Subject: Autoclave for hospitals and laboratories

Hello,

We equip district hospitals and teaching laboratories, and need a floor-standing horizontal autoclave that is worked by hand and makes its own steam from electricity. We expect to take 120 a year.

It sterilizes wrapped packs and bottled liquids at 121 °C for 20 minutes. The chamber should hold at least 120 litres and take a pack 800 x 250 x 250 mm. A load weighs up to 25 kg and must be easy to draw out. Packs should come out dry, though our sites have no vacuum or compressed air. Liquids must be let down slowly, over at least 8 minutes, or they boil over.

Working pressure is up to 1.2 bar. Everything that holds the steam, the door included, must bear 1.8 bar without yielding, and no steam space may pass 1.7 bar if the controls fail.

One person opens and closes the door, with no more than 150 N at the hand, and it should swing at least 90 degrees. It must be impossible to seal it half locked, or to release it while more than 0.2 bar remains in the chamber.

The machine has to pass an 1,100 mm doorway with its door shut. It may be 1,850 mm deep, including the waste connection, 1,800 mm high and 300 kg empty. Supply is 400 V three-phase, 16 A. Boiler water arrives on an R3/8 male thread, and exhaust leaves into 12.7 mm tube.

The rooms are wet and wiped down daily. Saline bottles break now and then, so the surfaces that the load stands in must resist it.

Please send us your proposal.

Regards,
Purchasing, hospital equipment

---

## What the steam asks for

The gasket's mean diameter settles the door load. At 435 mm, 1.8 bar gives 0.18 x π/4 x 435² = 26.8 kN. I take the squeezed gasket at 6 N/mm, or 8.2 kN more, so the closure must hold 35 kN.

The supply allows 11 kW. I take 9 kW, which draws 13 A and raises about 15 kg of steam an hour.

## Choices that shape the machine

| Question | Chosen | Alternative, and why it loses |
|---|---|---|
| Chamber shape | Cylinder, 400 mm bore, 3.04 mm wall: 12 MPa hoop stress | Square, 350 mm: the same flat wall would see 0.18 x 350² / (2 x 3.04²) = 1,190 MPa |
| Drying without vacuum | Steam jacket that stays hot during exhaust | Single wall: it cools, and steam condenses on it |
| Steam source | Separate boiler under the chamber | Heaters in the jacket: its 22 mm gap can't take a 48 mm heater thread |
| Door closure | Ten radial arms, one handwheel | Cross bar: 35 kN on a 578 mm span needs about 40 x 64 mm of steel, and loads the door at its middle. Ten swing bolts: ten nuts each cycle, and one can be left slack |
| Steam control | One four-position rotary valve | Separate hand valves: wrong combinations are possible |

## Chamber, jacket and heat growth

The chamber is 1,000 mm long plus a dished head, about 133 litres. The jacket covers 926 mm of it. With the jacket under steam and the chamber vented, the chamber wall is pressed inward; the short-cylinder buckling formula gives collapse near 10 bar.

The chamber is welded to the front ring but lies loose in the rear ring. Over 1,000 mm and 100 °C it grows about 1.6 mm, and must slide there. Mineral wool, 60 mm thick, lies between jacket and casing.

## A door held by ten levers

Each arm is a lever. Its tip bears on the front edge of a window in the rim, its fulcrum is a guide near the door's edge, and the hub pulls its inner end toward the door.

Each tip carries 3.5 kN. At worst it bears on the rim's outer edge, 36.5 mm from the fulcrum. The arm is 12.7 x 18 mm there: 3,500 x 36.5 / 686 = 186 MPa. Stainless 304 yields at 205 MPa cold but near 155 MPa at 130 °C, so the arms are duplex 2205, which still yields above 300 MPa there. Eight arms would see 233 MPa and load the rim a quarter more at each window, so there are ten.

The lever turns the hub 55 degrees. Locked, the tips stand 21 mm past the rim's bore; drawn in, they clear it by about 12 mm. Six turns of an M24 x 3 screw bring the hub 18 mm toward the door. Its lead angle is about 2.5 degrees, so it holds its setting.

The gasket is a 10 mm cord in a 7 mm deep dovetail. Locked, the door stands 1 mm off the ring and squeezes it 20%. Another 6 mm of hub travel takes up wear, to 30%.

## Two locks against a wrong move

**Half-locked door.** A fixed pin faces a notch in the hub plate only at full throw. Short of that, the hub can advance 1 mm and stops. Once it is tightened, the pin bars the lever.

**Door under pressure.** A diaphragm pushes a 12 mm plunger into one of 12 notches in a wheel keyed to the handwheel's nut. The effective area is 531 mm² and the spring rate about 0.23 N/mm. The plunger reaches the wheel at about 0.07 bar and is through it at about 0.1 bar, before friction.

## Boiler and steam path

The drum is 320 mm across and 490 mm long, with two 4.5 kW heaters in a bolted cover. About 11 litres lie between the try cock and the low-water probe, some 40 minutes at full steaming.

Steam rises to the jacket through 3/4 inch pipe, and condensate returns by the same pipe. The rotary valve has 7 mm ports and settings at 0, 50, 100 and 150 degrees: sterilize, shut, slow exhaust, fast exhaust. Slow exhaust passes a groove 1.6 mm wide and 0.8 mm deep.

## Pieces, materials and processes at 120 a year

No piece justifies press tools. The 1,200 guides a year do justify a wax die for casting.

| Pieces | Material | Process, and what it asks |
|---|---|---|
| Chamber, tray rails, tray, baffle | 316 | Laser cut, then rolled or folded; holes clear of bends |
| Jacket, drum, casing, rim | 304 | Laser cut, rolled, welded; seam clear of holes |
| Dished heads, rear cover | 316 chamber head, 304 others | Spun and trimmed; rounded knuckles |
| Front ring; door | 316; 304 | Laser cut from 19 and 16 mm plate; 0.5 mm left for facing |
| Arms | Duplex 2205 | Laser cut from 12.7 mm plate; eye reamed |
| Guides | 304 | Investment cast, gates ground off, drilled |
| Hub, boss, sockets, valve body | 304 | Turned and drilled |
| Handwheel nut, trunnions, valve rotor | Phosphor bronze | Turned; bronze runs against stainless |
| Springs | 301 | Coiled |
| Pipes, stand | 304 | Sawn, bent, welded |

Bought parts include O-rings, heaters, gauges, ball valves, safety valves, steam trap, gauge glass, hinge bushes, knobs and switchgear.

## Order of assembly

1. Weld the stand and boiler.
2. Weld the chamber, head and front ring; add rails, jacket, stubs, rim and hinge lugs; water test.
3. Fit the lagging, casing and rear cover. Set the vessel on the stand and weld the pipes through the casing's holes.
4. With the pipes welded, fit the valves, instruments, boiler cover and heaters.
5. Build the door on the bench. Set it in the rim with its arms drawn in, lock it, then bolt on the hinge, so that the door finds its own centre.
6. Weld the control box to the stand, fit it out and wire it; test the earth and run a cycle.

## Check against the brief

The model that follows doesn't have the steam cut-off called for here, and can't be released without it.

- **Volume and pack:** met. 133 litres; the tray is 897 x 287 mm inside, its rails' upper legs leave 260 mm between them, and a pack 250 mm wide has 287 mm of height.
- **25 kg load:** met with the tray home, at about 60 MPa through its slots, against about 170 MPa for 316 at 121 °C. Drawn half out, to be tested. The pull isn't shown: its friction, steel on steel, has to be worked out.
- **121 °C for 20 minutes; dry packs:** to be tested.
- **Slow exhaust, 8 minutes:** about 11 estimated; to be tested.
- **1.8 bar without yielding:** met cold, by calculation, but for the door; hot, the arms meet it by calculation too, at 186 MPa against 300, and the rest is to be tested. Stainless 304 yields near 155 MPa at 130 °C. A strip 11 mm deep in front of each of the rim's windows would see about 150 MPa, so it is 14 mm: 150 x (11 / 14)² = 93 MPa. A 9.53 mm boiler cover would also see about 150 MPa at its heater holes, so it is 12.7 mm: 150 x (9.53 / 12.7)² = 84 MPa. The door has the least margin: about 62 MPa from pressure, and about as much again from the screw's pull and the gasket. That leaves out the 40 mm lock hole, whose edge can double the stress around it, so the door must be worked out there, and thickened if it yields. At the working 1.2 bar the arms see about 138 MPa and the cover 56 MPa.
- **1.7 bar limit:** safety valves on chamber and jacket are set to 1.5 bar; their flow is to be tested.
- **150 N at the hand:** about 30 N at a knob with friction at 0.15; to be tested.
- **Door swing:** met, 100 degrees.
- **No half-locked seal:** met: short of full throw, the hub stops 17 mm before the door is tight.
- **No release above 0.2 bar:** about 0.1 bar calculated; to be tested.
- **Size:** met. About 960 mm wide, 1,650 mm deep and 1,605 mm high.
- **Mass:** 264 kg estimated; to be weighed.
- **Supply and connections:** met, if the supply has a neutral for the 230 V controls, which the buyer must confirm. 13 A, Rp3/8 inlet, 12.7 mm exhaust coupling.
- **Saline:** 316 where the load stands, but hot chloride can pit and crack that too: not shown until a trial at 121 °C settles the grade. The door and drain pipes are 304 and need rinsing after a spill; they must pass it too.
- **Wet rooms:** missed at the control box. Its lid and panel have no gaskets, and its mains switch no splash cover; all three must be added.

Weak spots, all still open:

- Missed: nothing links the steam valve to the door, so steam can be let out with the door open. The steam feed from jacket to rotary valve must be cut off unless the door is shut and tightened. Still to be worked out are a valve in that feed that shuts when its power fails, and switches that prove both the arms thrown and the handwheel tight.
- At 9 kW, steam climbs the riser at about 9.5 m/s, near the speed that holds condensate up. Some waits in the jacket until the heaters cycle. A wider riser or a separate return must be worked out.
- The front ring isn't faced again after welding. The thick gasket and spare travel must cover its warp, or facing must be added.
- The arms slide stainless on stainless and need grease; its type and interval are still to be set.
- One contactor switches the heaters. If it sticks, the safety valves and the heaters' own cut-outs remain. A second one in series must be added.
- The 1.2 mm casing is welded directly to the 6.35 mm rear ring, so the arc must be kept on the ring.

design.py (build123d, millimetres) builds the pieces and their assembly, and ends with product, the parts list, where each made piece names the folder of its shop programs. Its other words: bodies: what moves as one, the first standing still; joins: how the copies of a body hold; joints: a tree, each at 0 in the pose drawn; after: joints that move first; holds_by: the pair that keeps a setting, or hand, or load; flexible: thin and springy; stops: copies that meet at the end of a range; loops: pins that close a linkage; followers: pushed along until they touch; springs: their two ends; cables: drawn only; order: each copy with the way it comes from, and how far; show: about six seconds of the product at work; comes_out: pulls right out; along: threaded on before the wire is fixed; carries: the load of its use; yearly: how many are made in a year; spec: the ratings, loads, sizes and flows of such a product; turn: leaves its place by turning; tolerances: datums, sizes and fits that matter, by piece. Part 1 of 3:

FILE: design.py
"""Horizontal steam-jacketed autoclave, 400 x 1080 chamber, with a radial-arm door and an electric boiler."""

from math import acos, asin, atan2, cos, degrees, radians, sin, sqrt, tan

from build123d import *


# Stock sheet and plate
SKIN, SHEET, WALL = 1.21, 1.52, 3.04
PLATE_6, PLATE_8, PLATE_10, PLATE_13, PLATE_16, PLATE_19 = 6.35, 7.94, 9.53, 12.7, 15.88, 19.05
SKIM, LAP = 0.5, 0.1  # taken off the sealing faces of door and front ring, and of the valve
RING_T, DOOR_T = PLATE_19 - SKIM, PLATE_16 - SKIM

# Threads: major diameter, pitch, tap drill
M6, M8, M10, M24 = (6, 1, 5), (8, 1.25, 6.8), (10, 1.5, 8.5), (24, 3, 21)
M6_CLEAR, M6_HEAD_ROOM = 6.6, 11
M36, M68 = (36, 1.5, 34.5), (68, 2, 66)
BSP14, BSP38 = (13.16, 1.337, 11.5), (16.66, 1.337, 15)  # ISO 7 pipe threads: a taper male (R) in a parallel socket (Rp), with tape

# Stand
TUBE, TUBE_WALL, TUBE_R = 38.1, 1.9, 3
THIN_TUBE = 25.4
SPAN, DEPTH = 620, 990  # between the legs' middles
STAND_H, LOW_RAIL_H = 1020, 150
INSIDE = SPAN - TUBE
FOOT_D, FOOT_H, FOOT_SPIGOT = 68, 15, 12
LEG_L = STAND_H - FOOT_H - WALL
BEARER_Y, BOX_POST_Y = 600, 290
BOX_POST_L = STAND_H - TUBE - LOW_RAIL_H
POST_LEAN = 50  # where the boiler's posts meet the drum, from its keel

# Vessel; angles run from the right (0) by the bottom (90) and the left (180) to the top (270)
AXIS_H = 1075
FACE_Y = 8  # the sealing face
BORE, CHAMBER_L = 400, 1000
CHAMBER_D = BORE + 2 * WALL
JACKET_D, JACKET_L = 456, 926
CASING_D = 585
RING_Y = FACE_Y + RING_T  # back of the front ring
REAR_RING_Y = DEPTH - 3
CASING_L = REAR_RING_Y - RING_Y
HOOP_D, HOOP_L = CASING_D - 2 * SKIN - 0.2, 16  # the casing laps over this hoop behind the front ring
RING_PLAY, REAR_RING_PLAY = 0.6, 1.5  # the chamber lies loose in the rear ring, and slides there as it warms
EAR_H = 50
HEAD = dict(flat=45, crown=330, knuckle=40, skirt=15)
REAR_COVER = dict(flat=75, crown=300, knuckle=60, skirt=30)
LAGGING_T, LAGGING_L, LAGGING_END, REAR_LAGGING_T = 60, 900, HOOP_L + 2, 52
LAGGING_D, STRAP, STRAP_YS = JACKET_D + 2 * LAGGING_T, (12, 0.5), (140, 800)
GASKET_BORE, GASKET_CORD = 425, 10  # an O-ring, squeezed 20% by the locked door, and 30% when the door meets the ring
GROOVE_R = (GASKET_BORE + GASKET_CORD) / 2
GROOVE_W, GROOVE_DEPTH, GROOVE_ANGLE, GROOVE_ENTRY = 16, 7, 60, 16.5  # a dovetail
GROOVE_THROAT, GROOVE_LIP = 9.525, 1  # its rounded lips keep the gasket in
RIM_L, WINDOW_W, WINDOW_L = 66, 28, 24
CHAMBER_PORTS = {"gauge": (60, 180), "safety": (490, 180), "drain": (70, 90)}  # y, angle
JACKET_PORTS = {"gauge": (200, 180), "fork": (564, 270)}
STEAM_PORTS = {"valve": (80, 270), "riser": (360, 90)}
TRAY_W, TRAY_L, TRAY_H, TRAY_R, TRAY_SET, TRAY_PLAY = 290, 900, 25, 2, 40, 2
TRAY_FRONT, HAND_SLOT, HAND_SLOT_H = 68, (110, 30), 38
RAIL_W, RAIL_LEG, RAIL_R, RAIL_L = 34, 20, 3.2, 920  # channels, whose upper legs keep the drawn tray from tipping
RAIL_X = TRAY_W / 2 + TRAY_PLAY + WALL
TRAY_Z = -sqrt((BORE / 2 - RAIL_R - WALL) ** 2 - (RAIL_X - RAIL_R - WALL) ** 2) - RAIL_R  # the rails' corners lie on the wall
TRAY_SLOT, TRAY_PITCH, TRAY_SLOTS = (12, 50), (56, 84), (4, 10)
BAFFLE_W, BAFFLE_H, BAFFLE_R = 60, 20, 2

# Sockets, nipples and pipes
SPIGOT_D, SPIGOT_HOLE, SPIGOT_L, PASSAGE = 12.3, 12.5, 4, 9  # every small branch is a spigot welded into a hole
SOCKET_D, SOCKET_L, LONG_SOCKET_L, SOCKET_THREAD, ENGAGE = 22.2, 30, 55, 15, 10
STUB, STEAM_STUB, STUB_PLAY = (22.225, 2.3), (33.7, 3.2), 0.3  # diameter and wall of the tubes welded into the shells
STUB_R, STUB_ROOM = CASING_D / 2 - 3.5, 5  # the casing slides over them, and the pipes are welded in through its holes
NIPPLE_D, NIPPLE_THREAD, GAUGE_LENGTH, SHORT_NIPPLE_L = 17.4, 14, 6.4, 53  # R3/8 is at size 6.4 from its end
NIPPLE_R = STUB_R - ENGAGE
STEAM_PIPE_D, STEAM_PIPE_WALL = 26.9, 2.9  # 3/4 inch pipe, DN 20
STEAM_BORE = STEAM_PIPE_D - 2 * STEAM_PIPE_WALL
PIPE_D, PIPE_WALL = 15.875, 1.6
THIN_PIPE_D, THIN_PIPE_WALL, THIN_BEND = 12.7, 1.2, 26
GAUGE_X, STAND_PIPE_D, STAND_PIPE_UP, STAND_PIPE_DOWN, GAUGE_THREAD = -345, 19, 53, 35, 14
STAND_PIPE_TAIL = 20  # plain, for a compression fitting: the ball valve below has no room to turn beside the top rail
BRANCH_L = -GAUGE_X - STAND_PIPE_D / 2 - NIPPLE_R
SIDE_BRANCH_L, SIDE_VALVE_AT = 89, 57
FORK_R, FORK_LEG, FORK_H = 50, 8, 1384
FORK_STEM_L = FORK_H - PIPE_D / 2 - AXIS_H - NIPPLE_R
DRAIN_H, DRAIN_FALL, DRAIN_BEND = 685, 5.5, 32
DRAIN_RIGHT, DRAIN_LEFT, DRAIN_BACK, THERMOMETER_X = 35, -272, 150, -224
DROP_L = AXIS_H - NIPPLE_R - DRAIN_H - PIPE_D / 2
TAIL_L = 600

# Door; heights are measured forward from the sealing face
DOOR_D, DOOR_GAP = 544, 1
DOOR_FACE = DOOR_GAP + DOOR_T
ARMS, FIRST_ARM = 10, 18
ARM_ANGLES = [FIRST_ARM + k * 360 / ARMS for k in range(ARMS)]
ARM_DEPTH, ARM_EYE, ARM_HOLE, ARM_BEND, ARM_RAMP = 18, 25, 8.5, 30, (12, 5)
PIN_R, KNEE_R, CRANK_R, GUIDE_R, TIP_R = 55, 109, 236, 256, 307
TIP_H, HUB_H = 43, 108  # the arm's middle at its tip and in the hub
PIN_D, PIN_HOLE, PIN_SLIP, PIN_L, PIN_SEAT = 6, 5.97, 6.1, 45, 11  # tight in the hub, and borne by its plate too
TRUNNION_D, TRUNNION_L = 12, 12.5
THROW, LIFT, TAKE_UP = 55, 18, 6  # the hub's turn, its travel, and its spare travel, which squeezes the gasket 1 more
GUIDE_L, GUIDE_W, GUIDE_H, GUIDE_BOLTS = 54, 16, 42, 38  # each bridge is one casting on two bolts
GUIDE_PLAY, GUIDE_FLARE = (1.2, 1), (14, 6)  # across the arm and in its depth
HUB_D, HUB_CORE, HUB_FRONT, HUB_RIM, HUB_RECESS = 138, 76, 143, 4, 124
HUB_GAP = ARM_EYE + 0.5
HUB_JOINT, HUB_FLANGE = HUB_H - HUB_GAP / 2, HUB_H + HUB_GAP / 2
HUB_BACK = HUB_JOINT - PLATE_10
HUB_SCREW_R, HUB_SCREWS, HUB_SCREW_L = 29, 3, 45
NUT_D, NUT_L, NUT_THREAD, DIMPLE_R = 44, 26, 32, 19
SLEEVE_D, JOURNAL_D, KEY_W, KEY_DEPTH = 35, 25, 9.525, 14.5  # the nut's sleeve carries the hub and keys the lock wheel
WAVE_WASHER = (41.6, 35, 0.5, 2)  # diameter, bore, sheet and working height; its 75 N keep the lever where it is put
CIRCLIP_GROOVE, CIRCLIP_SLOT, CIRCLIP_T, CIRCLIP_EDGE = 33, 1.6, 1.5, 3.2  # DIN 471 for a 35 shaft
LOCK_WHEEL_H = HUB_BACK - WAVE_WASHER[3] - PLATE_8
SLEEVE_END = LOCK_WHEEL_H - CIRCLIP_SLOT - CIRCLIP_EDGE
SPINDLE_D, SPINDLE_SPIGOT, JOURNAL_END, STOP_THREAD = 38, 25, 122, 16
SPINDLE_SHOULDER, SPINDLE_END = SLEEVE_END - TAKE_UP, HUB_FRONT + NUT_L + LIFT
BOSS_D, BOSS_BACK, BOSS_L, BOSS_ROOM = 74, 145, 110, 56  # the room inside
BOSS_WELL = (22, BOSS_ROOM + TAKE_UP)  # clears the stop bolt's head
SET_SCREW_H, SET_SCREW_ANGLES, SET_SCREW_SEAT = 158, (45, 225), 8.5
SET_SCREW_TIP = DIMPLE_R - (SET_SCREW_SEAT - 6.8) / 2 / tan(radians(59))
SPOKES, FIRST_SPOKE, SPOKE_LEAN, SPOKE_H = 4, 66, 13, 211
SPOKE_D, SPOKE_HOLE, SPOKE_ROOT, SPOKE_L = 15.875, 16, 20, 248
KNOB_D, KNOB_H, KNOB_THREAD = 40, 37, 16
ROD_D, LEVER_HOLE, LEVER_ANGLE, LEVER_H, LEVER_ROOT, LEVER_L = 14.287, 14.5, 184, 132, 52, 205
STOP_D, STOP_R, STOP_L = 12.7, 222, 142  # 25 clear of the lever's knob
STOP_ANGLE = LEVER_ANGLE - degrees(asin((ROD_D + STOP_D) / 2 / STOP_R))
HANDLE_AT, HANDLE_H, HANDLE_BEND = (-238, 27), 200, 24  # the spokes pass it by 25 or more
HANDLE_PATH = [(0, 0, 0), (0, 0, HANDLE_H), (0, -52, HANDLE_H)]

# Locating pin: it passes a notch in the hub plate only at full throw; short of that the wheel can't be tightened,
# and once the wheel is tightened the lever can't be moved
LOCATOR_D, LOCATOR_R, LOCATOR_ANGLE, LOCATOR_NOTCH, LOCATOR_SPIGOT = 19.05, 64.5, -72, 20.5, (12, 5)
LOCATOR_L = HUB_BACK + LIFT - 1 - DOOR_FACE
PEG_D, PEG_HOLE, PEG_R, PEG_L, PEG_OUT = 8, 7.97, 59.5, 20, 11  # the peg meets the pin when the arms are drawn in
PEG_ANGLE = LOCATOR_ANGLE - THROW - degrees(acos((LOCATOR_R**2 + PEG_R**2 - ((LOCATOR_D + PEG_D) / 2) ** 2) / (2 * LOCATOR_R * PEG_R)))

# Pressure lock, behind the hub: from 0.1 bar its plunger stands in a notch of the lock wheel and stops the handwheel
LOCK_R, LOCK_D, LOCK_L, LOCK_SPIGOT, LOCK_PORT = 48, 44, 30, 40, 6
LOCK_WHEEL_D, NOTCHES, NOTCH_W = 108, 12, 14
LOCK_BORE, LOCK_FLOOR, LOCK_WELL, LOCK_SEAT = 28, 4, (20, 1.5), 16
DIAPHRAGM_T, BEAD, BEAD_SQUEEZED = 0.5, 2, 1.6
PISTON_D, PISTON_L, PLUNGER_D, PLUNGER_L, LOCK_STROKE = 24, 15, 12, 63, 24
LOCK_CAP_L, LOCK_CAP_THREAD, LOCK_CAP_HOLES, SPANNER_HOLE = 37, 10, 23, 4
LOCK_SPRING = dict(wire=0.9, outer=15, active_coils=9, free_length=47, fitted_length=38)
PISTON_H = LOCK_FLOOR + DIAPHRAGM_T
LOCK_NOSE = LOCK_SEAT + BEAD_SQUEEZED - LOCK_L  # the cap's heights, from its shoulder
LOCK_ROOF, LOCK_POCKET = (PISTON_H + PISTON_L + room - LOCK_L for room in (LOCK_STROKE, LOCK_SPRING["fitted_length"]))
CORD, CORD_GROOVE, CORD_DEPTH = 2.5, 3.15, 2  # O-rings and their grooves

# Hinge
HINGE_X, HINGE_H, SWING = 345, 96, 100
PAD_X, PAD_W, PAD_BOLTS, POST_W = 183, 76, 40, 66
LEAF_H, LEAF_TAIL, LEAF_STRAIGHT, LEAF_ROOT_W = 128, 28, 65, 84
KNUCKLE_D, KNUCKLE_L, HINGE_PIN_D = 34.925, 128, 16
HINGE_BUSH_OD, HINGE_BUSH_L, HINGE_FLANGE_D, HINGE_FLANGE_T = 22, 16, 28, 3
EAR_GAP = KNUCKLE_L + 2 * HINGE_FLANGE_T + 0.5
LEAF_W = EAR_GAP + 2 * PLATE_10
HINGE_PIN_L, CLIP_D, CLIP_T = 161, 12, 1.3
LUG_Z, LUG_R = 40, 27

# Boiler
BOILER_H, COVER_Y, DRUM_D, DRUM_L = 402, 270, 320, 490
COVER_D, COVER_BOLT_R, COVER_BOLTS, FLANGE_ID = 374, 175, 24, 310
COVER_RING, COVER_CORD, COVER_GROOVE = 320, 4, (318, 5.3, 3)  # O-ring; its groove's bore, width and depth
DRUM_Y = COVER_Y + 2 * PLATE_13  # behind the cover and the flange
BOILER_HEAD = dict(flat=35, crown=260, knuckle=30, skirt=15)
HEATERS, HEATER_HOLE = [(-63, -67), (63, -67)], 48.5  # G1 1/2 screw-in heaters
COCK_UP, PROBE_UP = 129, 46
RISER_Y = STEAM_PORTS["riser"][0]
DRUM_PORTS = {"switch": (480, 300), "glass top": (335, 315), "glass foot": (335, 45)}
UNION_L, UNION_DEEP = 52, 12
RISER_L = AXIS_H - NIPPLE_R - (BOILER_H + DRUM_D / 2 + UNION_L - UNION_DEEP)
BLOWDOWN_H, BLOWDOWN_L, BLOWDOWN_TEE, BLOWDOWN_SKEW = 161, 287, 102, -32
BLOWDOWN_DROP_L = BOILER_H - DRUM_D / 2 + WALL - BLOWDOWN_H - PIPE_D / 2
GLASS_PATH = [(0, 0, 0), (0, 0, 36), (34, 0, 70)]

# Multiport valve
VALVE_H, VALVE_D, VALVE_L, VALVE_NECK, VALVE_SEAT = 1425, 69, 87, 20, 3
VALVE_SEAM = (28, 1.3, 0.4)  # height, width and depth of the line round the body
VALVE_PIPE_L = (VALVE_H + VALVE_SEAT - AXIS_H - NIPPLE_R) / 2  # two lengths, with a butt weld half-way up
PORT_D, FEED_D, CHAMBER_PORT, EXHAUST_PORT = 7, 8, (11.5, 19), (21.5, 47)  # radius on the seat, height of the side port
PORT_THREAD, PORT_DEPTH = 14.5, 17
SETTINGS = STERILIZE, SHUT, SLOW_EXHAUST, FAST_EXHAUST = 0, 50, 100, 150  # the handle's turn
ROTOR_D, ROTOR_T, STEM_D, STEM_L, STEM_RING, STEM_HANDLE = 58, 10, 22, 89, 47, 72
ROTOR_SLOT, BLEED = (6.35, 6), (1.587, 0.8)  # width and depth; the bleed empties the chamber in about 11 minutes
INDEX_ANGLE, INDEX_PIN_R, INDEX_PIN_D, INDEX_PIN_L, INDEX_PIN_SEAT = 270, 26.5, 6, 16, 11  # the pin ends the turn both ways
DETENT_R, DETENT_BALL, DETENT_HOLE, DETENT_DEPTH, DETENT_DIMPLE = 17, 8, 8.2, 22.5, 6
DETENT_H = (DETENT_DIMPLE - DETENT_BALL * sqrt(2)) / 2  # the ball's middle, in a 90 degree dimple
DETENT_SPRING = dict(wire=1.2, outer=7.8, active_coils=8, free_length=22, fitted_length=17)
BAND_D, BAND_L, BAND_THREAD, BONNET_D, BONNET_ROOM, BONNET_L = 82, 26, 15, 70, 36, 55
BONNET_SEAL, BONNET_GAP = 1.5, 1.2
VALVE_SPRING = dict(wire=4, outer=32, active_coils=3, free_length=36, fitted_length=BONNET_GAP + BONNET_ROOM - ROTOR_T)
VALVE_HANDLE_D, VALVE_HANDLE_HOLE, VALVE_HANDLE_L = 12.7, 12.8, 112
VALVE_HANDLE_ANGLE = 270 - FAST_EXHAUST / 2  # it swings across the front
UNION_REACH, FITTING_REACH, FITTING_DEEP = 100, 36, 18
PIPE_Y = STEAM_PORTS["valve"][0] + VALVE_D / 2 + UNION_REACH - FITTING_DEEP
INLET_BACK, INLET_FALL, EXHAUST_L = 1035, 20, 1120  # the site's waste pipe carries the exhaust's far end

# Control box
BOX_W, BOX_H, BOX_L, BOX_Z, BOX_LIP, BOX_R = 186, 300, 310, 582, 16, 2
BOX_X, BOX_Y = (SPAN + TUBE + BOX_W) / 2, -TUBE / 2
PANEL_W, PANEL_H, PANEL_SCREWS, OPENING = 174, 288, (162, 276), (152, 250)
LAMPS = {"red": [(-58, 87)], "amber": [(0, 87), (29, 55)], "blue": [(58, 87)], "green": [(-29, 55)]}
LAMP_HOLE, CONTROLLER_AT, CONTROLLER_CUT, SWITCH_AT, SWITCH_CUT = 22.3, (-42, 0), 45.3, (42, 0), (22.1, 28.6)
LID_SCREWS = (280, 270)
PILOT, CLEAR = 2.8, 4  # for 3.5 tapping screws
DIN_AT, DIN_L, DIN_SCREWS, M4_CLEAR = (-70, 8), 182, 168, 4.5
GLAND_HOLE, SUPPLY_GLAND_Y, LOOM_GLAND = 25.3, -60, (62, -118)  # M25 glands
SMALL_GLAND_HOLE, SMALL_GLAND_AT = 16.2, [(15, -118), (-25, -118)]  # M16 glands: temperature sensor, pressure switch
EARTH_AT, PANEL_EARTH_AT = (90, 20), (0, -80)

UP, DOWN, LEFT, RIGHT, FRONT, BACK = (0, 0, 1), (0, 0, -1), (-1, 0, 0), (1, 0, 0), (0, -1, 0), (0, 1, 0)
CUT = Mode.SUBTRACT


# ---------------------------------------------------------------- features
def aim(at, way, x=None):
    """The place whose z axis points that way."""
    return Location(Plane(origin=at, z_dir=way, x_dir=x))


def polar(r, angle):
    return r * cos(radians(angle)), r * sin(radians(angle))


def radial(r, angle, z):
    """A place on a cylinder, facing outward, with x round the cylinder."""
    return aim((*polar(r, angle), z), (*polar(1, angle), 0), (*polar(1, angle + 90), 0))


def rod(d, z0, z1, mode=Mode.ADD):
    with Locations((0, 0, (z0 + z1) / 2)):
        Cylinder(d / 2, abs(z1 - z0), mode=mode)


def block(w, h, z0, z1, mode=Mode.ADD):
    with Locations((0, 0, (z0 + z1) / 2)):
        Box(w, h, abs(z1 - z0), mode=mode)


def hexagon(flats, z0, z1):
    with BuildSketch(Plane.XY.offset(z0)) as section:
        RegularPolygon(flats / 2, 6, major_radius=False)
    extrude(section.sketch, amount=z1 - z0)


def drilled(d, depth):
    """A blind hole that ends in the drill's point."""
    rod(d, -depth, 2, CUT)
    with Locations((0, 0, -depth)):
        Cone(0, d / 2, d / 2 / tan(radians(59)), align=(Align.CENTER, Align.CENTER, Align.MAX), mode=CUT)


def tapped(thread, depth):
    rod(thread[0], -depth, 2, CUT)
    drilled(thread[2], depth + 2 * thread[1])


def circles(part, z, d):
    return [e for e in part.edges().filter_by(GeomType.CIRCLE) if abs(e.arc_center.Z - z) < 1e-3 and abs(2 * e.radius - d) < 1e-3]


def tube(outer, inner, z0, z1):
    with BuildPart() as piece:
        rod(outer, z0, z1)
        rod(inner, z0, z1, CUT)
    return piece.part


def square_tube(size, length):
    with BuildPart() as piece:
        with BuildSketch():
            RectangleRounded(size, size, TUBE_R)
            RectangleRounded(size - 2 * TUBE_WALL, size - 2 * TUBE_WALL, TUBE_R - TUBE_WALL, mode=CUT)
        extrude(amount=length)
    return piece.part


def bent(path, radius, d, wall=0):
    with BuildPart() as piece:
        with BuildLine() as line:
            FilletPolyline(*path, radius=radius)
        with BuildSketch(Plane(origin=path[0], z_dir=Vector(path[1]) - Vector(path[0]))):
            Circle(d / 2)
            if wall:
                Circle(d / 2 - wall, mode=CUT)
        sweep(path=line.wire())
    return piece.part


def shell(d, t, length, holes):
    """A rolled cylinder with its seam at angle 0; holes are (z, angle, diameter)."""
    with BuildPart() as piece:
        add(tube(d, d - 2 * t, 0, length))
        for z, angle, hole in holes:
            with Locations(radial(d / 2, angle, z)):
                rod(hole, -t - 3, 1, CUT)
    return piece.part


def dish_slope(d, flat, crown, knuckle, skirt):
    return degrees(asin((d / 2 - knuckle - flat) / (crown - knuckle)))


def dish_height(d, flat, crown, knuckle, skirt):
    return skirt + crown - (crown - knuckle) * cos(radians(dish_slope(d, flat, crown, knuckle, skirt)))


def dish(d, t, hole, flat, crown, knuckle, skirt):
    """A torispherical end of inside diameter d, with a flat middle; its edge lies on z = 0."""
    slope, top = dish_slope(d, flat, crown, knuckle, skirt), dish_height(d, flat, crown, knuckle, skirt)
    with BuildPart() as piece:
        with BuildSketch(Plane.XZ):
            with BuildLine():
                for out in (0, t):
                    Line((hole / 2, top + out), (flat, top + out))
                    CenterArc((flat, top - crown), crown + out, 90 - slope, slope)
                    CenterArc((d / 2 - knuckle, skirt), knuckle + out, 0, 90 - slope)
                    Line((d / 2 + out, skirt), (d / 2 + out, 0))
                Line((hole / 2, top), (hole / 2, top + t))
                Line((d / 2, 0), (d / 2 + t, 0))
            make_face()
        revolve(axis=Axis.Z)
    return piece.part

def channel(width, height, t, radius, length, lip=0):
    """A folded U along y that stands on its back, with lips turned inward if it has any."""
    with BuildPart() as piece:
        with BuildSketch(Plane.XZ) as section:
            with Locations((0, height / 2 + (0 if lip else radius + t))):
                tall = height + (0 if lip else 2 * (radius + t))
                RectangleRounded(width, tall, radius + t)
                RectangleRounded(width - 2 * t, tall - 2 * t, radius, mode=CUT)
            with Locations((0, height - 2 * t if lip else height)):
                Rectangle(width - 2 * lip, height, align=(Align.CENTER, Align.MIN), mode=CUT)
        extrude(amount=length / 2, both=True)
    return piece.part


def coil(wire, outer, fitted_length, **_):
    return tube(outer, outer - 2 * wire, 0, fitted_length)


def ports(table, start, hole):
    return [(y - start, angle, hole) for y, angle in table.values()]


# ---------------------------------------------------------------- stand
def make_leg():
    return square_tube(TUBE, LEG_L)


def make_side_rail():
    return square_tube(TUBE, DEPTH - TUBE)


def make_end_rail():
    return square_tube(TUBE, INSIDE)

def make_bearer():
    return square_tube(THIN_TUBE, INSIDE)


def make_box_post():
    return square_tube(THIN_TUBE, BOX_POST_L)


BOILER_POST_L = BOILER_H - DRUM_D / 2 * cos(radians(POST_LEAN)) - LOW_RAIL_H


def make_boiler_post():
    with BuildPart() as post:
        add(square_tube(THIN_TUBE, BOILER_POST_L + THIN_TUBE))
        split(bisect_by=Plane(Location((0, 0, BOILER_POST_L), (0, -POST_LEAN, 0))), keep=Keep.BOTTOM)
    return post.part


def make_leg_cap():
    with BuildPart() as cap:
        with BuildSketch():
            RectangleRounded(TUBE, TUBE, TUBE_R)
        extrude(amount=WALL)
    return cap.part


def make_foot():
    with BuildPart() as foot:
        rod(FOOT_D, 0, FOOT_H)
        fillet(circles(foot, FOOT_H, FOOT_D), 8)
        chamfer(circles(foot, 0, FOOT_D), 1)
        rod(TUBE - 2 * TUBE_WALL - 0.3, FOOT_H, FOOT_H + FOOT_SPIGOT)
    return foot.part


# ---------------------------------------------------------------- vessel
def stub_holes(table, start, stub, play=STUB_PLAY):
    return ports(table, start, stub[0] + play)


CHAMBER_HOLES = stub_holes(CHAMBER_PORTS, FACE_Y, STUB)
JACKET_HOLES, CASING_HOLES = ([hole for table, stub in ((CHAMBER_PORTS, STUB), (JACKET_PORTS, STUB), (STEAM_PORTS, STEAM_STUB))
                               for hole in stub_holes(table, RING_Y, stub, play)] for play in (STUB_PLAY, STUB_ROOM))


def make_chamber():
    return shell(CHAMBER_D, WALL, CHAMBER_L, CHAMBER_HOLES)


def make_jacket():
    return shell(JACKET_D, WALL, JACKET_L, JACKET_HOLES)


def make_casing():
    return shell(CASING_D, SKIN, CASING_L, CASING_HOLES)


def make_casing_hoop():
    return shell(HOOP_D, WALL, HOOP_L, [])


def make_back_head():
    return dish(BORE, WALL, SPIGOT_HOLE, **HEAD)


def make_rear_cover():
    return dish(CASING_D - 2 * SKIN, SKIN, SOCKET_D + 2, **REAR_COVER)


def make_lagging():
    """Half a pipe section, with room round the stubs; both halves are cut alike."""
    with BuildPart() as half:
        add(tube(LAGGING_D, JACKET_D, 0, LAGGING_L))
        for z, angle, _ in CASING_HOLES:
            for turn in (0, 180):
                with Locations(radial(JACKET_D / 2, angle + turn, z - LAGGING_END)):
                    rod(STEAM_STUB[0] + 10, -5, LAGGING_T + 1, CUT)
        split(bisect_by=Plane.YZ)
    return half.part


def make_rear_lagging():
    return dish(CHAMBER_D, REAR_LAGGING_T, SOCKET_D + 12, HEAD["flat"], HEAD["crown"] + WALL, HEAD["knuckle"] + WALL, HEAD["skirt"])


def carrier_ring(t, play):
    """A ring that the chamber lies in, with an ear to each leg."""
    with BuildPart() as ring:
        with BuildSketch():
            Circle(CASING_D / 2)
            with Locations((0, STAND_H - AXIS_H - EAR_H / 2)):
                Rectangle(INSIDE, EAR_H)
            with Locations((0, play / 2)):
                Circle((CHAMBER_D + play) / 2, mode=CUT)
        extrude(amount=-t)
    return ring.part


def make_front_ring():
    with BuildPart() as ring:
        add(carrier_ring(RING_T, RING_PLAY))
        with BuildSketch(Plane.XZ):
            with Locations((GROOVE_R, -GROOVE_DEPTH / 2)):
                Trapezoid(GROOVE_W, GROOVE_DEPTH, GROOVE_ANGLE)
                Rectangle(GROOVE_THROAT, GROOVE_DEPTH)
        revolve(axis=Axis.Z, mode=CUT)
        fillet([edge for side in (-1, 1) for edge in circles(ring, 0, 2 * GROOVE_R + side * GROOVE_THROAT)], GROOVE_LIP)
        with Locations((GROOVE_R, 0)):
            rod(GROOVE_ENTRY, -GROOVE_DEPTH, 0, CUT)  # where the cutter goes in and the gasket is picked out
    return ring.part


def make_rear_ring():
    return carrier_ring(PLATE_6, REAR_RING_PLAY)


def make_jacket_ring():
    return tube(JACKET_D + 10, CHAMBER_D + RING_PLAY, 0, PLATE_6)


WINDOW_H = TIP_H + (ARM_DEPTH - WINDOW_L) / 2  # the arms' tips bear on the windows' front edges


def make_rim():
    with BuildPart() as rim:
        add(tube(CASING_D, CASING_D - 2 * PLATE_6, 0, RIM_L))
        with Locations(*[radial(CASING_D / 2, angle, WINDOW_H) for angle in ARM_ANGLES]):
            Box(WINDOW_W, WINDOW_L, 4 * PLATE_6, mode=CUT)
    return rim.part


def make_tray_rail():
    return channel(RAIL_W, RAIL_LEG, WALL, RAIL_R, RAIL_L)


def make_tray():
    """A pan with open corners; its taller front has a hand slot, and stops against the rails' ends."""
    corners = 2 * (TRAY_R + SHEET)
    with BuildPart() as tray:
        add(channel(TRAY_W, TRAY_H, SHEET, TRAY_R, TRAY_L - corners))
        add(channel(TRAY_L, TRAY_FRONT, SHEET, TRAY_R, TRAY_W - corners), rotation=(0, 0, 90))
        with Locations((0, TRAY_L / 2)):
            block(TRAY_W, corners, TRAY_H, TRAY_FRONT, CUT)
        with BuildSketch(Plane.XZ.offset(TRAY_L / 2)):
            with Locations((0, HAND_SLOT_H)):
                SlotOverall(*HAND_SLOT)
        extrude(amount=-SHEET, mode=CUT)
        with BuildSketch():
            with GridLocations(*TRAY_PITCH, *TRAY_SLOTS):
                SlotOverall(TRAY_SLOT[1], TRAY_SLOT[0], rotation=90)
        extrude(amount=SHEET, mode=CUT)
    return tray.part


def make_baffle():
    return channel(BAFFLE_W, BAFFLE_H, SHEET, BAFFLE_R, BAFFLE_W)


# ---------------------------------------------------------------- sockets and pipes
def pipe(d, wall, length):
    return tube(d, d - 2 * wall, 0, length)


def make_chamber_stub():
    return pipe(*STUB, STUB_R - BORE / 2)


def make_jacket_stub():
    return pipe(*STUB, STUB_R - JACKET_D / 2 + WALL)


def make_steam_stub():
    return pipe(*STEAM_STUB, STUB_R - JACKET_D / 2 + WALL)


def socket(length, spigot_l):
    with BuildPart() as piece:
        rod(SOCKET_D, 0, length)
        chamfer(circles(piece, length, SOCKET_D), 0.5)
        rod(SPIGOT_D, -spigot_l, 0)
        rod(PASSAGE, -spigot_l, length, CUT)
        with Locations((0, 0, length)):
            tapped(BSP38, SOCKET_THREAD)
    return piece.part


def make_socket():
    return socket(SOCKET_L, SPIGOT_L)


def make_long_socket():
    return socket(LONG_SOCKET_L, WALL)


def nipple(length, threaded=False):
    """Plain or R3/8 at z = 0, a shoulder and a spigot at the other end."""
    with BuildPart() as piece:
        if threaded:
            rod(BSP38[0], 0, NIPPLE_THREAD)
            chamfer(circles(piece, 0, BSP38[0]), 1)
        rod(NIPPLE_D, NIPPLE_THREAD if threaded else 0, length)
        rod(SPIGOT_D, length, length + SPIGOT_L)
        rod(PASSAGE, 0, length + SPIGOT_L, CUT)
    return piece.part


def make_gauge_branch():
    return nipple(BRANCH_L)


def make_fork_stem():
    return nipple(FORK_STEM_L)


def make_drain_drop():
    return nipple(DROP_L)


def make_blowdown_drop():
    return nipple(BLOWDOWN_DROP_L)


def make_short_nipple():
    return nipple(SHORT_NIPPLE_L, threaded=True)


def make_side_branch():
    with BuildPart() as piece:
        rod(BSP38[0], 0, SIDE_BRANCH_L)
        chamfer(circles(piece, SIDE_BRANCH_L, BSP38[0]), 1)
        rod(NIPPLE_D, 0, SIDE_BRANCH_L - NIPPLE_THREAD)
        rod(PASSAGE, 0, SIDE_BRANCH_L, CUT)
        with Locations(radial(NIPPLE_D / 2, 0, SIDE_VALVE_AT)):
            drilled(SPIGOT_HOLE, SPIGOT_L + 1)
    return piece.part


def make_stand_pipe():
    with BuildPart() as piece:
        rod(THIN_PIPE_D, -STAND_PIPE_DOWN, 0)
        chamfer(circles(piece, -STAND_PIPE_DOWN, THIN_PIPE_D), 0.5)
        rod(STAND_PIPE_D, STAND_PIPE_TAIL - STAND_PIPE_DOWN, STAND_PIPE_UP)
        rod(PASSAGE, -STAND_PIPE_DOWN, STAND_PIPE_UP, CUT)
        with Locations((0, 0, STAND_PIPE_UP)):
            tapped(BSP14, GAUGE_THREAD)
        with Locations(radial(STAND_PIPE_D / 2, 0, 0)):
            drilled(SPIGOT_HOLE, SPIGOT_L + 1)
    return piece.part


def make_riser():
    return pipe(STEAM_PIPE_D, STEAM_PIPE_WALL, RISER_L)


def make_valve_pipe():
    return pipe(STEAM_PIPE_D, STEAM_PIPE_WALL, VALVE_PIPE_L)


def make_fork():
    with BuildPart() as fork:
        with BuildLine(Plane.XZ) as line:
            Line((-FORK_R, FORK_R + FORK_LEG), (-FORK_R, FORK_R))
            CenterArc((0, FORK_R), FORK_R, 180, 180)
            Line((FORK_R, FORK_R), (FORK_R, FORK_R + FORK_LEG))
        with BuildSketch(Plane((-FORK_R, 0, FORK_R + FORK_LEG))):
            Circle(PIPE_D / 2)
            Circle(PIPE_D / 2 - PIPE_WALL, mode=CUT)
        sweep(path=line.wire())
        rod(SPIGOT_HOLE, -PIPE_D, 0, CUT)
    return fork.part


DRAIN_PATH = [(DRAIN_RIGHT, 0, 0), (DRAIN_LEFT, 0, 0), (DRAIN_LEFT, *polar(DRAIN_BACK, -DRAIN_FALL))]
DRAIN_HOLES = [aim((0, 0, PIPE_D / 2), UP), aim((THERMOMETER_X, -PIPE_D / 2, 0), FRONT)]


def make_drain_pipe():
    with BuildPart() as piece:
        add(bent(DRAIN_PATH, DRAIN_BEND, PIPE_D, PIPE_WALL))
        with Locations(*DRAIN_HOLES):
            rod(SPIGOT_HOLE, -PIPE_D / 2, 1, CUT)
    return piece.part


def make_tail_pipe():
    return pipe(PIPE_D, PIPE_WALL, TAIL_L)


def make_blowdown_pipe():
    with BuildPart() as piece:
        add(tube(PIPE_D, PIPE_D - 2 * PIPE_WALL, -BLOWDOWN_TEE, BLOWDOWN_L - BLOWDOWN_TEE))
        with Locations(radial(PIPE_D / 2, 0, 0)):
            rod(SPIGOT_HOLE, -PIPE_D / 2, 1, CUT)
    return piece.part


HEAD_Y = FACE_Y + CHAMBER_L + dish_height(BORE, **HEAD)  # inside of the back head
INLET_Y = HEAD_Y + WALL + LONG_SOCKET_L
INLET_DROP = AXIS_H - VALVE_H - CHAMBER_PORT[1]
INLET_PATH = [(0, 0, 0), (0, 60, 0), (0, INLET_BACK, -INLET_FALL), (0, INLET_BACK, INLET_DROP), (0, INLET_Y + FITTING_REACH - FITTING_DEEP - PIPE_Y, INLET_DROP)]
EXHAUST_PATH = [(0, 0, 0), (0, 60, 0), (0, EXHAUST_L, -INLET_FALL * EXHAUST_L / INLET_BACK)]


def make_inlet_pipe():
    return bent(INLET_PATH, THIN_BEND, THIN_PIPE_D, THIN_PIPE_WALL)


def make_exhaust_pipe():
    return bent(EXHAUST_PATH, THIN_BEND, THIN_PIPE_D, THIN_PIPE_WALL)


def make_glass_pipe():
    return bent(GLASS_PATH, THIN_BEND, THIN_PIPE_D, THIN_PIPE_WALL)


# ---------------------------------------------------------------- door
GUIDE_SCREWS = [Rot(0, 0, angle) * Pos(GUIDE_R, side * GUIDE_BOLTS / 2) for angle in ARM_ANGLES for side in (-1, 1)]
GUIDE_THREAD = 10
DOOR_HOLES = [(0, SPINDLE_SPIGOT + 0.4), (LOCK_R, LOCK_SPIGOT + 0.4)]
LOCATOR_AT = Rot(0, 0, LOCATOR_ANGLE) * Pos(LOCATOR_R, 0)
LOCATOR_HOLE = (LOCATOR_SPIGOT[0] + 0.2, LOCATOR_SPIGOT[1] + 1)


def make_door():
    with BuildPart() as door:
        rod(DOOR_D, -DOOR_T, 0)
        for x, d in DOOR_HOLES:
            with Locations((x, 0)):
                Hole(d / 2)
        with Locations(*GUIDE_SCREWS):
            tapped(M6, GUIDE_THREAD)
        with Locations(LOCATOR_AT):
            drilled(*LOCATOR_HOLE)
    return door.part


def make_spindle():
    with BuildPart() as spindle:
        rod(SPINDLE_SPIGOT, DOOR_GAP, DOOR_FACE)
        rod(SPINDLE_D, DOOR_FACE, SPINDLE_SHOULDER)
        rod(JOURNAL_D - 0.06, SPINDLE_SHOULDER, JOURNAL_END)
        rod(M24[0] - 4, JOURNAL_END, JOURNAL_END + 2 * M24[1])
        rod(M24[0], JOURNAL_END + 2 * M24[1], SPINDLE_END)
        chamfer(circles(spindle, SPINDLE_END, M24[0]), 2)
        chamfer(circles(spindle, JOURNAL_END, JOURNAL_D - 0.06), (JOURNAL_D - 0.06 - M24[0]) / 2)
        with Locations((0, 0, SPINDLE_END)):
            tapped(M10, STOP_THREAD)
    return spindle.part


def make_stop_washer():
    return tube(30, 10.5, 0, PLATE_6)


PIN_PLACES = [Pos(*polar(PIN_R, angle)) for angle in ARM_ANGLES]
HUB_SCREW_PLACES = PolarLocations(HUB_SCREW_R, HUB_SCREWS, rotate=False).local_locations
HUB_SCREW_SEAT = HUB_BACK + HUB_SCREW_L


def make_hub():
    with BuildPart() as hub:
        rod(HUB_D, HUB_FLANGE, HUB_FRONT + HUB_RIM)
        fillet(circles(hub, HUB_FRONT + HUB_RIM, HUB_D), HUB_RIM)
        rod(HUB_RECESS, HUB_FRONT, HUB_FRONT + HUB_RIM, CUT)
        rod(HUB_CORE, HUB_JOINT, HUB_FLANGE)
        rod(SLEEVE_D, HUB_JOINT, HUB_FRONT, CUT)
        chamfer(circles(hub, HUB_FRONT, SLEEVE_D), 0.5)
        with Locations(*[place * aim((0, 0, HUB_FLANGE), DOWN) for place in PIN_PLACES]):
            rod(PIN_HOLE, -PIN_SEAT - 1, 0, CUT)
            drilled(PIN_D - 0.2, PIN_SEAT + 2)
        with Locations(*[place * Pos(0, 0, HUB_FRONT) for place in HUB_SCREW_PLACES]):
            CounterBoreHole(M6_CLEAR / 2, M6_HEAD_ROOM / 2, HUB_FRONT - HUB_SCREW_SEAT)
        with Locations(radial(HUB_D / 2, LEVER_ANGLE, LEVER_H)):
            drilled(LEVER_HOLE, HUB_D / 2 - LEVER_ROOT)
    return hub.part


def notch(width, depth):
    """A U that is open toward +x, with the middle of its round end at the origin."""
    with BuildSketch() as cut:
        SlotCenterPoint((depth / 2, 0), (0, 0), width)
    return cut.sketch


def make_hub_plate():
    with BuildPart() as plate:
        with BuildSketch():
            Circle(HUB_D / 2)
            Circle(SLEEVE_D / 2 + 0.2, mode=CUT)
            with Locations(LOCATOR_AT):
                add(notch(LOCATOR_NOTCH, HUB_D / 2 - LOCATOR_R), mode=CUT)
        extrude(amount=PLATE_10)
        with Locations(*PIN_PLACES):
            Hole(PIN_SLIP / 2)
        with Locations(*HUB_SCREW_PLACES):
            Hole(M6[0] / 2)
        with Locations((LOCK_R, 0)):
            Hole(NOTCH_W / 2)  # for the plunger's tip
        with Locations(polar(PEG_R, PEG_ANGLE)):
            Hole(PEG_HOLE / 2)
    return plate.part


def make_locating_pin():
    with BuildPart() as pin:
        rod(LOCATOR_D, 0, LOCATOR_L)
        chamfer(circles(pin, LOCATOR_L, LOCATOR_D), 2)
        rod(LOCATOR_SPIGOT[0], -LOCATOR_SPIGOT[1], 0)
    return pin.part


def make_lock_wheel():
    with BuildPart() as wheel:
        with BuildSketch():
            Circle(LOCK_WHEEL_D / 2)
            Circle(SLEEVE_D / 2 + 0.15, mode=CUT)
            with PolarLocations(SLEEVE_D / 2, 2):  # two keys
                Rectangle(SLEEVE_D - JOURNAL_D - 1.5, KEY_W - 0.3)
            with PolarLocations(LOCK_R, NOTCHES, -FIRST_SPOKE):
                add(notch(NOTCH_W, LOCK_WHEEL_D / 2 - LOCK_R), mode=CUT)
        extrude(amount=PLATE_8)
    return wheel.part

def make_arm():
    crank = HUB_H - TIP_H
    half, knee, foot, tip = ARM_DEPTH / 2, KNEE_R - PIN_R, CRANK_R - PIN_R, TIP_R - PIN_R
    shift = half * tan(atan2(crank, foot - knee) / 2)
    with BuildPart() as arm:
        with BuildSketch(Plane.XZ) as side:
            Polygon((0, -half), (knee - shift, -half), (foot - shift, -crank - half), (tip, -crank - half),
                    (tip, half - crank - ARM_RAMP[1]), (tip - ARM_RAMP[0], half - crank),  # the ramp draws the door in
                    (foot + shift, half - crank), (knee + shift, half), (0, half), align=None)
            fillet(side.vertices().filter_by_position(Axis.X, 1, tip - ARM_RAMP[0] - 1), ARM_BEND)
            fillet(side.vertices().group_by(Axis.X)[-1], 2)
            Circle(ARM_EYE / 2)  # the eye rocks between the hub's flanges
            Circle(TRUNNION_D / 2, mode=CUT)
        extrude(amount=PLATE_13 / 2, both=True)
        rod(ARM_HOLE, -ARM_EYE, ARM_EYE, CUT)
    return arm.part


def make_trunnion():
    """Lies across the arm's eye and turns on the hub's pin, so the arm can both skew and rock."""
    with BuildPart() as trunnion:
        rod(TRUNNION_D - 0.08, -TRUNNION_L / 2, TRUNNION_L / 2)
        chamfer(trunnion.edges().filter_by(GeomType.CIRCLE), 0.5)
        with Locations(radial(0, 90, 0)):
            rod(PIN_D + 0.2, -TRUNNION_D, TRUNNION_D, CUT)
    return trunnion.part

def make_guide(holes=True):
    wide, deep = PLATE_13 + GUIDE_PLAY[0], ARM_DEPTH + GUIDE_PLAY[1]
    middle = TIP_H - DOOR_FACE + GUIDE_PLAY[1] / 2 - 0.05
    with BuildPart() as guide:
        with BuildSketch():
            SlotOverall(GUIDE_L, GUIDE_W, rotation=90)
        extrude(amount=GUIDE_H)
        for end in (-1, 1):  # the window flares both ways from its waist, which is the arm's fulcrum
            for x, flare in ((0, 0), (end * GUIDE_W / 2, GUIDE_W)):
                with BuildSketch(Plane.YZ.offset(x)):
                    with Locations((0, middle)):
                        Rectangle(wide + flare * tan(radians(GUIDE_FLARE[0])), deep + flare * tan(radians(GUIDE_FLARE[1])))
            loft(ruled=True, mode=CUT)
        if holes:
            with GridLocations(0, GUIDE_BOLTS, 1, 2):
                Hole(M6_CLEAR / 2)
    return guide.part


def make_wheel_nut():
    with BuildPart() as nut:
        rod(NUT_D - 0.1, HUB_FRONT, HUB_FRONT + NUT_L)
        chamfer(nut.edges().filter_by(GeomType.CIRCLE), 0.5)
        rod(SLEEVE_D - 0.08, SLEEVE_END, HUB_FRONT)
        chamfer(circles(nut, SLEEVE_END, SLEEVE_D - 0.08), 0.5)
        add(tube(SLEEVE_D, CIRCLIP_GROOVE, LOCK_WHEEL_H - CIRCLIP_SLOT, LOCK_WHEEL_H), mode=CUT)
        rod(M24[0], SLEEVE_END, HUB_FRONT + NUT_L, CUT)
        rod(JOURNAL_D, SLEEVE_END, HUB_FRONT + NUT_L - NUT_THREAD, CUT)
        block(SLEEVE_D, KEY_W, SLEEVE_END, SLEEVE_END + KEY_DEPTH, CUT)
        with Locations(*[radial(NUT_D / 2, angle, SET_SCREW_H) for angle in SET_SCREW_ANGLES]):
            drilled(SET_SCREW_SEAT, NUT_D / 2 - DIMPLE_R)  # dimples for the set screws
    return nut.part


SPOKE_PLACES = [Rot(0, 0, k * 360 / SPOKES) * aim((0, 0, SPOKE_H), (cos(radians(SPOKE_LEAN)), 0, sin(radians(SPOKE_LEAN))), BACK) for k in range(SPOKES)]


def make_wheel_boss():
    with BuildPart() as boss:
        rod(BOSS_D, BOSS_BACK, BOSS_BACK + BOSS_L)
        fillet(circles(boss, BOSS_BACK + BOSS_L, BOSS_D), BOSS_D / 2 - 3)
        rod(NUT_D, BOSS_BACK, BOSS_BACK + BOSS_ROOM, CUT)
        rod(BOSS_WELL[0], BOSS_BACK, BOSS_BACK + BOSS_WELL[1], CUT)
        chamfer(circles(boss, BOSS_BACK, NUT_D), 0.5)
        with Locations(*[radial(0, angle, SET_SCREW_H) for angle in SET_SCREW_ANGLES]):
            rod(M8[0], 0, BOSS_D, CUT)
        with Locations(*[place * Pos(0, 0, BOSS_D / 2 + 3) for place in SPOKE_PLACES]):
            drilled(SPOKE_HOLE, BOSS_D / 2 + 3 - SPOKE_ROOT)
    return boss.part


def knob_rod(d, length):
    """A rod with M10 for a ball knob beyond its length."""
    with BuildPart() as piece:
        rod(d, 0, length)
        rod(M10[0] - 2.2, length, length + 2.5)
        rod(M10[0], length + 2.5, length + KNOB_THREAD)
        chamfer(circles(piece, length + KNOB_THREAD, M10[0]), 1)
    return piece.part


def make_spoke():
    return knob_rod(SPOKE_D, SPOKE_L)


def make_throw_lever():
    return knob_rod(ROD_D, LEVER_L)


def make_lever_stop():
    with BuildPart() as stop:
        rod(STOP_D, 0, STOP_L)
    return stop.part


def make_pull_handle():
    return bent(HANDLE_PATH, HANDLE_BEND, ROD_D)


def make_lock_body():
    with BuildPart() as body:
        rod(LOCK_SPIGOT, 0, DOOR_T)  # welded in from inside
        rod(LOCK_D, DOOR_T, LOCK_L)
        rod(LOCK_PORT, 0, LOCK_L, CUT)
        rod(LOCK_WELL[0], LOCK_FLOOR - LOCK_WELL[1], LOCK_L, CUT)  # lets the steam under the diaphragm
        rod(LOCK_BORE, LOCK_FLOOR, LOCK_L, CUT)
        rod(M36[2], LOCK_SEAT, LOCK_L, CUT)
        rod(M36[0], LOCK_L - LOCK_CAP_THREAD - 1, LOCK_L, CUT)
    return body.part


def make_lock_plunger():
    with BuildPart() as plunger:
        rod(PISTON_D, 0, PISTON_L)
        fillet(circles(plunger, 0, PISTON_D), 1)
        rod(PLUNGER_D - 0.1, 0, PLUNGER_L)
        chamfer(circles(plunger, PLUNGER_L, PLUNGER_D - 0.1), 1)
    return plunger.part


def make_lock_cap():
    with BuildPart() as cap:
        rod(LOCK_D, 0, LOCK_CAP_L)
        rod(M36[0] - 2.2, LOCK_NOSE, 0)  # its nose clamps the diaphragm's bead
        rod(M36[0], -LOCK_CAP_THREAD, -2.5)
        chamfer(circles(cap, -LOCK_CAP_THREAD, M36[0]), 0.6)
        rod(LOCK_BORE, LOCK_NOSE, LOCK_ROOF, CUT)
        rod(LOCK_SPRING["outer"] + 1, LOCK_NOSE, LOCK_POCKET, CUT)
        rod(PLUNGER_D, LOCK_NOSE, LOCK_CAP_L, CUT)
        with GridLocations(LOCK_CAP_HOLES, 0, 2, 1):  # for a pin spanner; they vent the spring's room
            rod(SPANNER_HOLE, 0, LOCK_CAP_L, CUT)
    return cap.part


def make_lock_spring():
    return coil(**LOCK_SPRING)


# ---------------------------------------------------------------- hinge
PAD_HOLES = GridLocations(PAD_BOLTS, PAD_BOLTS, 2, 2).local_locations


def make_hinge_post():
    with BuildPart() as post:
        with BuildSketch(Plane.XZ):
            Rectangle(POST_W, LEAF_H - PLATE_13 - DOOR_FACE, align=(Align.CENTER, Align.MIN))
        extrude(amount=PLATE_19 / 2, both=True)
    return post.part


def bolt_plate(t, hole):
    with BuildPart() as plate:
        with BuildSketch():
            RectangleRounded(PAD_W, PAD_W, 3)
            with Locations(*PAD_HOLES):
                Circle(hole / 2, mode=CUT)
        extrude(amount=t)
    return plate.part


def make_hinge_pad():
    return bolt_plate(PLATE_13, M10[0])


def make_clamp_plate():
    return bolt_plate(WALL, 11)


def make_hinge_leaf():
    tail, root = HINGE_X - PAD_X + LEAF_TAIL, -PAD_W / 2 - 2
    shoulder = HINGE_X - PAD_X - LEAF_STRAIGHT
    with BuildPart() as leaf:
        with BuildSketch() as face:
            Polygon((root, -LEAF_ROOT_W / 2), (shoulder, -LEAF_W / 2), (tail, -LEAF_W / 2), (tail, LEAF_W / 2), (shoulder, LEAF_W / 2), (root, LEAF_ROOT_W / 2), align=None)
            fillet(face.vertices().group_by(Axis.X)[0], 3)
            with Locations(*PAD_HOLES):
                Circle(6, mode=CUT)  # play to centre the door
        extrude(amount=PLATE_10)
    return leaf.part


def make_hinge_ear():
    with BuildPart() as ear:
        with BuildSketch():
            Circle(22)
            Rectangle(44, LEAF_H - HINGE_H, align=(Align.CENTER, Align.MAX))
            Circle(HINGE_PIN_D / 2, mode=CUT)
        extrude(amount=PLATE_10)
    return ear.part


def make_hinge_lug():
    rim = sqrt((CASING_D / 2) ** 2 - (LUG_Z - PLATE_13 / 2) ** 2) - HINGE_X
    heel = [Vector(LEAF_TAIL, -reach).rotate(Axis.Z, SWING) for reach in (LUG_R, LEAF_H - HINGE_H + PLATE_10 + 3)]  # stops the leaf
    with BuildPart() as lug:
        with BuildSketch():
            Circle(LUG_R)
            Polygon((0, 0), polar(LUG_R, SWING - 90), *heel, (rim + 20, HINGE_H + RING_T), (rim, HINGE_H + RING_T),
                    (rim, HINGE_H - RIM_L + 5), polar(LUG_R, 205), align=None)
            Circle(KNUCKLE_D / 2 + 0.2, mode=CUT)
        extrude(amount=PLATE_13)
    return lug.part


def make_knuckle():
    with BuildPart() as knuckle:
        add(tube(KNUCKLE_D, HINGE_BUSH_OD, 0, KNUCKLE_L))
        chamfer(knuckle.edges().filter_by(GeomType.CIRCLE), 0.5)
    return knuckle.part


def make_hinge_pin():
    with BuildPart() as pin:
        rod(25, 0, 6)
        chamfer(circles(pin, 6, 25), 1.5)
        rod(HINGE_PIN_D - 0.06, -HINGE_PIN_L, 0)
        chamfer(circles(pin, -HINGE_PIN_L, HINGE_PIN_D - 0.06), 1)
        add(tube(HINGE_PIN_D, CLIP_D, -LEAF_W - 0.3 - 1.5, -LEAF_W - 0.3), mode=CUT)
    return pin.part


# ---------------------------------------------------------------- boiler
DRUM_HOLES = ports(DRUM_PORTS, DRUM_Y, 13) + [(RISER_Y - DRUM_Y, angle, d + STUB_PLAY) for angle, d in ((90, NIPPLE_D), (270, STEAM_PIPE_D))]
COVER_HOLES = PolarLocations(COVER_BOLT_R, COVER_BOLTS, 180 / COVER_BOLTS, rotate=False).local_locations


def make_drum():
    return shell(DRUM_D, WALL, DRUM_L, DRUM_HOLES)


def make_boiler_head():
    return dish(DRUM_D - 2 * WALL, WALL, SPIGOT_HOLE, **BOILER_HEAD)


def bolted_ring(t, bore, hole):
    with BuildPart() as ring:
        with BuildSketch():
            Circle(COVER_D / 2)
            if bore:
                Circle(bore / 2, mode=CUT)
            with Locations(*COVER_HOLES):
                Circle(hole / 2, mode=CUT)
        extrude(amount=t)
    return ring.part


def make_boiler_flange():
    bore, width, depth = COVER_GROOVE
    with BuildPart() as flange:
        add(bolted_ring(PLATE_13, FLANGE_ID, M6[0]))
        add(tube(bore + 2 * width, bore, PLATE_13 - depth, PLATE_13), mode=CUT)
    return flange.part


def make_boiler_cover():
    with BuildPart() as cover:
        add(bolted_ring(PLATE_13, 0, 7))
        with Locations(*HEATERS):
            Hole(HEATER_HOLE / 2)
        with Locations((0, COCK_UP), (0, PROBE_UP)):
            Hole(BSP14[0] / 2)
    return cover.part


# ---------------------------------------------------------------- multiport valve
DETENT_AT, INDEX_PIN_AT = Pos(*polar(DETENT_R, INDEX_ANGLE)), Pos(*polar(INDEX_PIN_R, INDEX_ANGLE))


def make_valve_body():
    with BuildPart() as body:
        rod(VALVE_D, 0, VALVE_L - VALVE_NECK)
        chamfer(circles(body, 0, VALVE_D), 1)
        rod(M68[0] - 3, VALVE_L - VALVE_NECK, VALVE_L)
        rod(M68[0], VALVE_L - VALVE_NECK + 5, VALVE_L)
        chamfer(circles(body, VALVE_L, M68[0]), 1.4)
        add(tube(VALVE_D, VALVE_D - 2 * VALVE_SEAM[2], VALVE_SEAM[0], VALVE_SEAM[0] + VALVE_SEAM[1]), mode=CUT)
        rod(FEED_D, 0, VALVE_L, CUT)  # steam from the jacket
        rod(STEAM_PIPE_D + 0.3, 0, VALVE_SEAT, CUT)
        for r, z in (CHAMBER_PORT, EXHAUST_PORT):
            with Locations(radial(VALVE_D / 2, 90, z)):
                rod(BSP38[0], -PORT_THREAD, 1, CUT)
                rod(BSP38[2], -PORT_DEPTH, 1, CUT)
            with Locations((0, r, VALVE_L)):
                drilled(PORT_D, VALVE_L - z - 1)
        with Locations(radial(VALVE_D / 2, 90, CHAMBER_PORT[1])):
            drilled(PORT_D + 1, VALVE_D / 2 - CHAMBER_PORT[0] + 1)
        with Locations(DETENT_AT * Pos(0, 0, VALVE_L)):
            drilled(DETENT_HOLE, DETENT_DEPTH)
        with Locations(INDEX_PIN_AT * Pos(0, 0, VALVE_L)):
            rod(PIN_HOLE, -INDEX_PIN_SEAT - 1, 0, CUT)
            drilled(INDEX_PIN_D - 0.2, INDEX_PIN_SEAT + 2)
    return body.part


def passage(setting, inner, outer):
    """The ends of a groove in the rotor that lies over the ports at that setting."""
    return polar(inner, 90 - setting), polar(outer, 90 - setting)
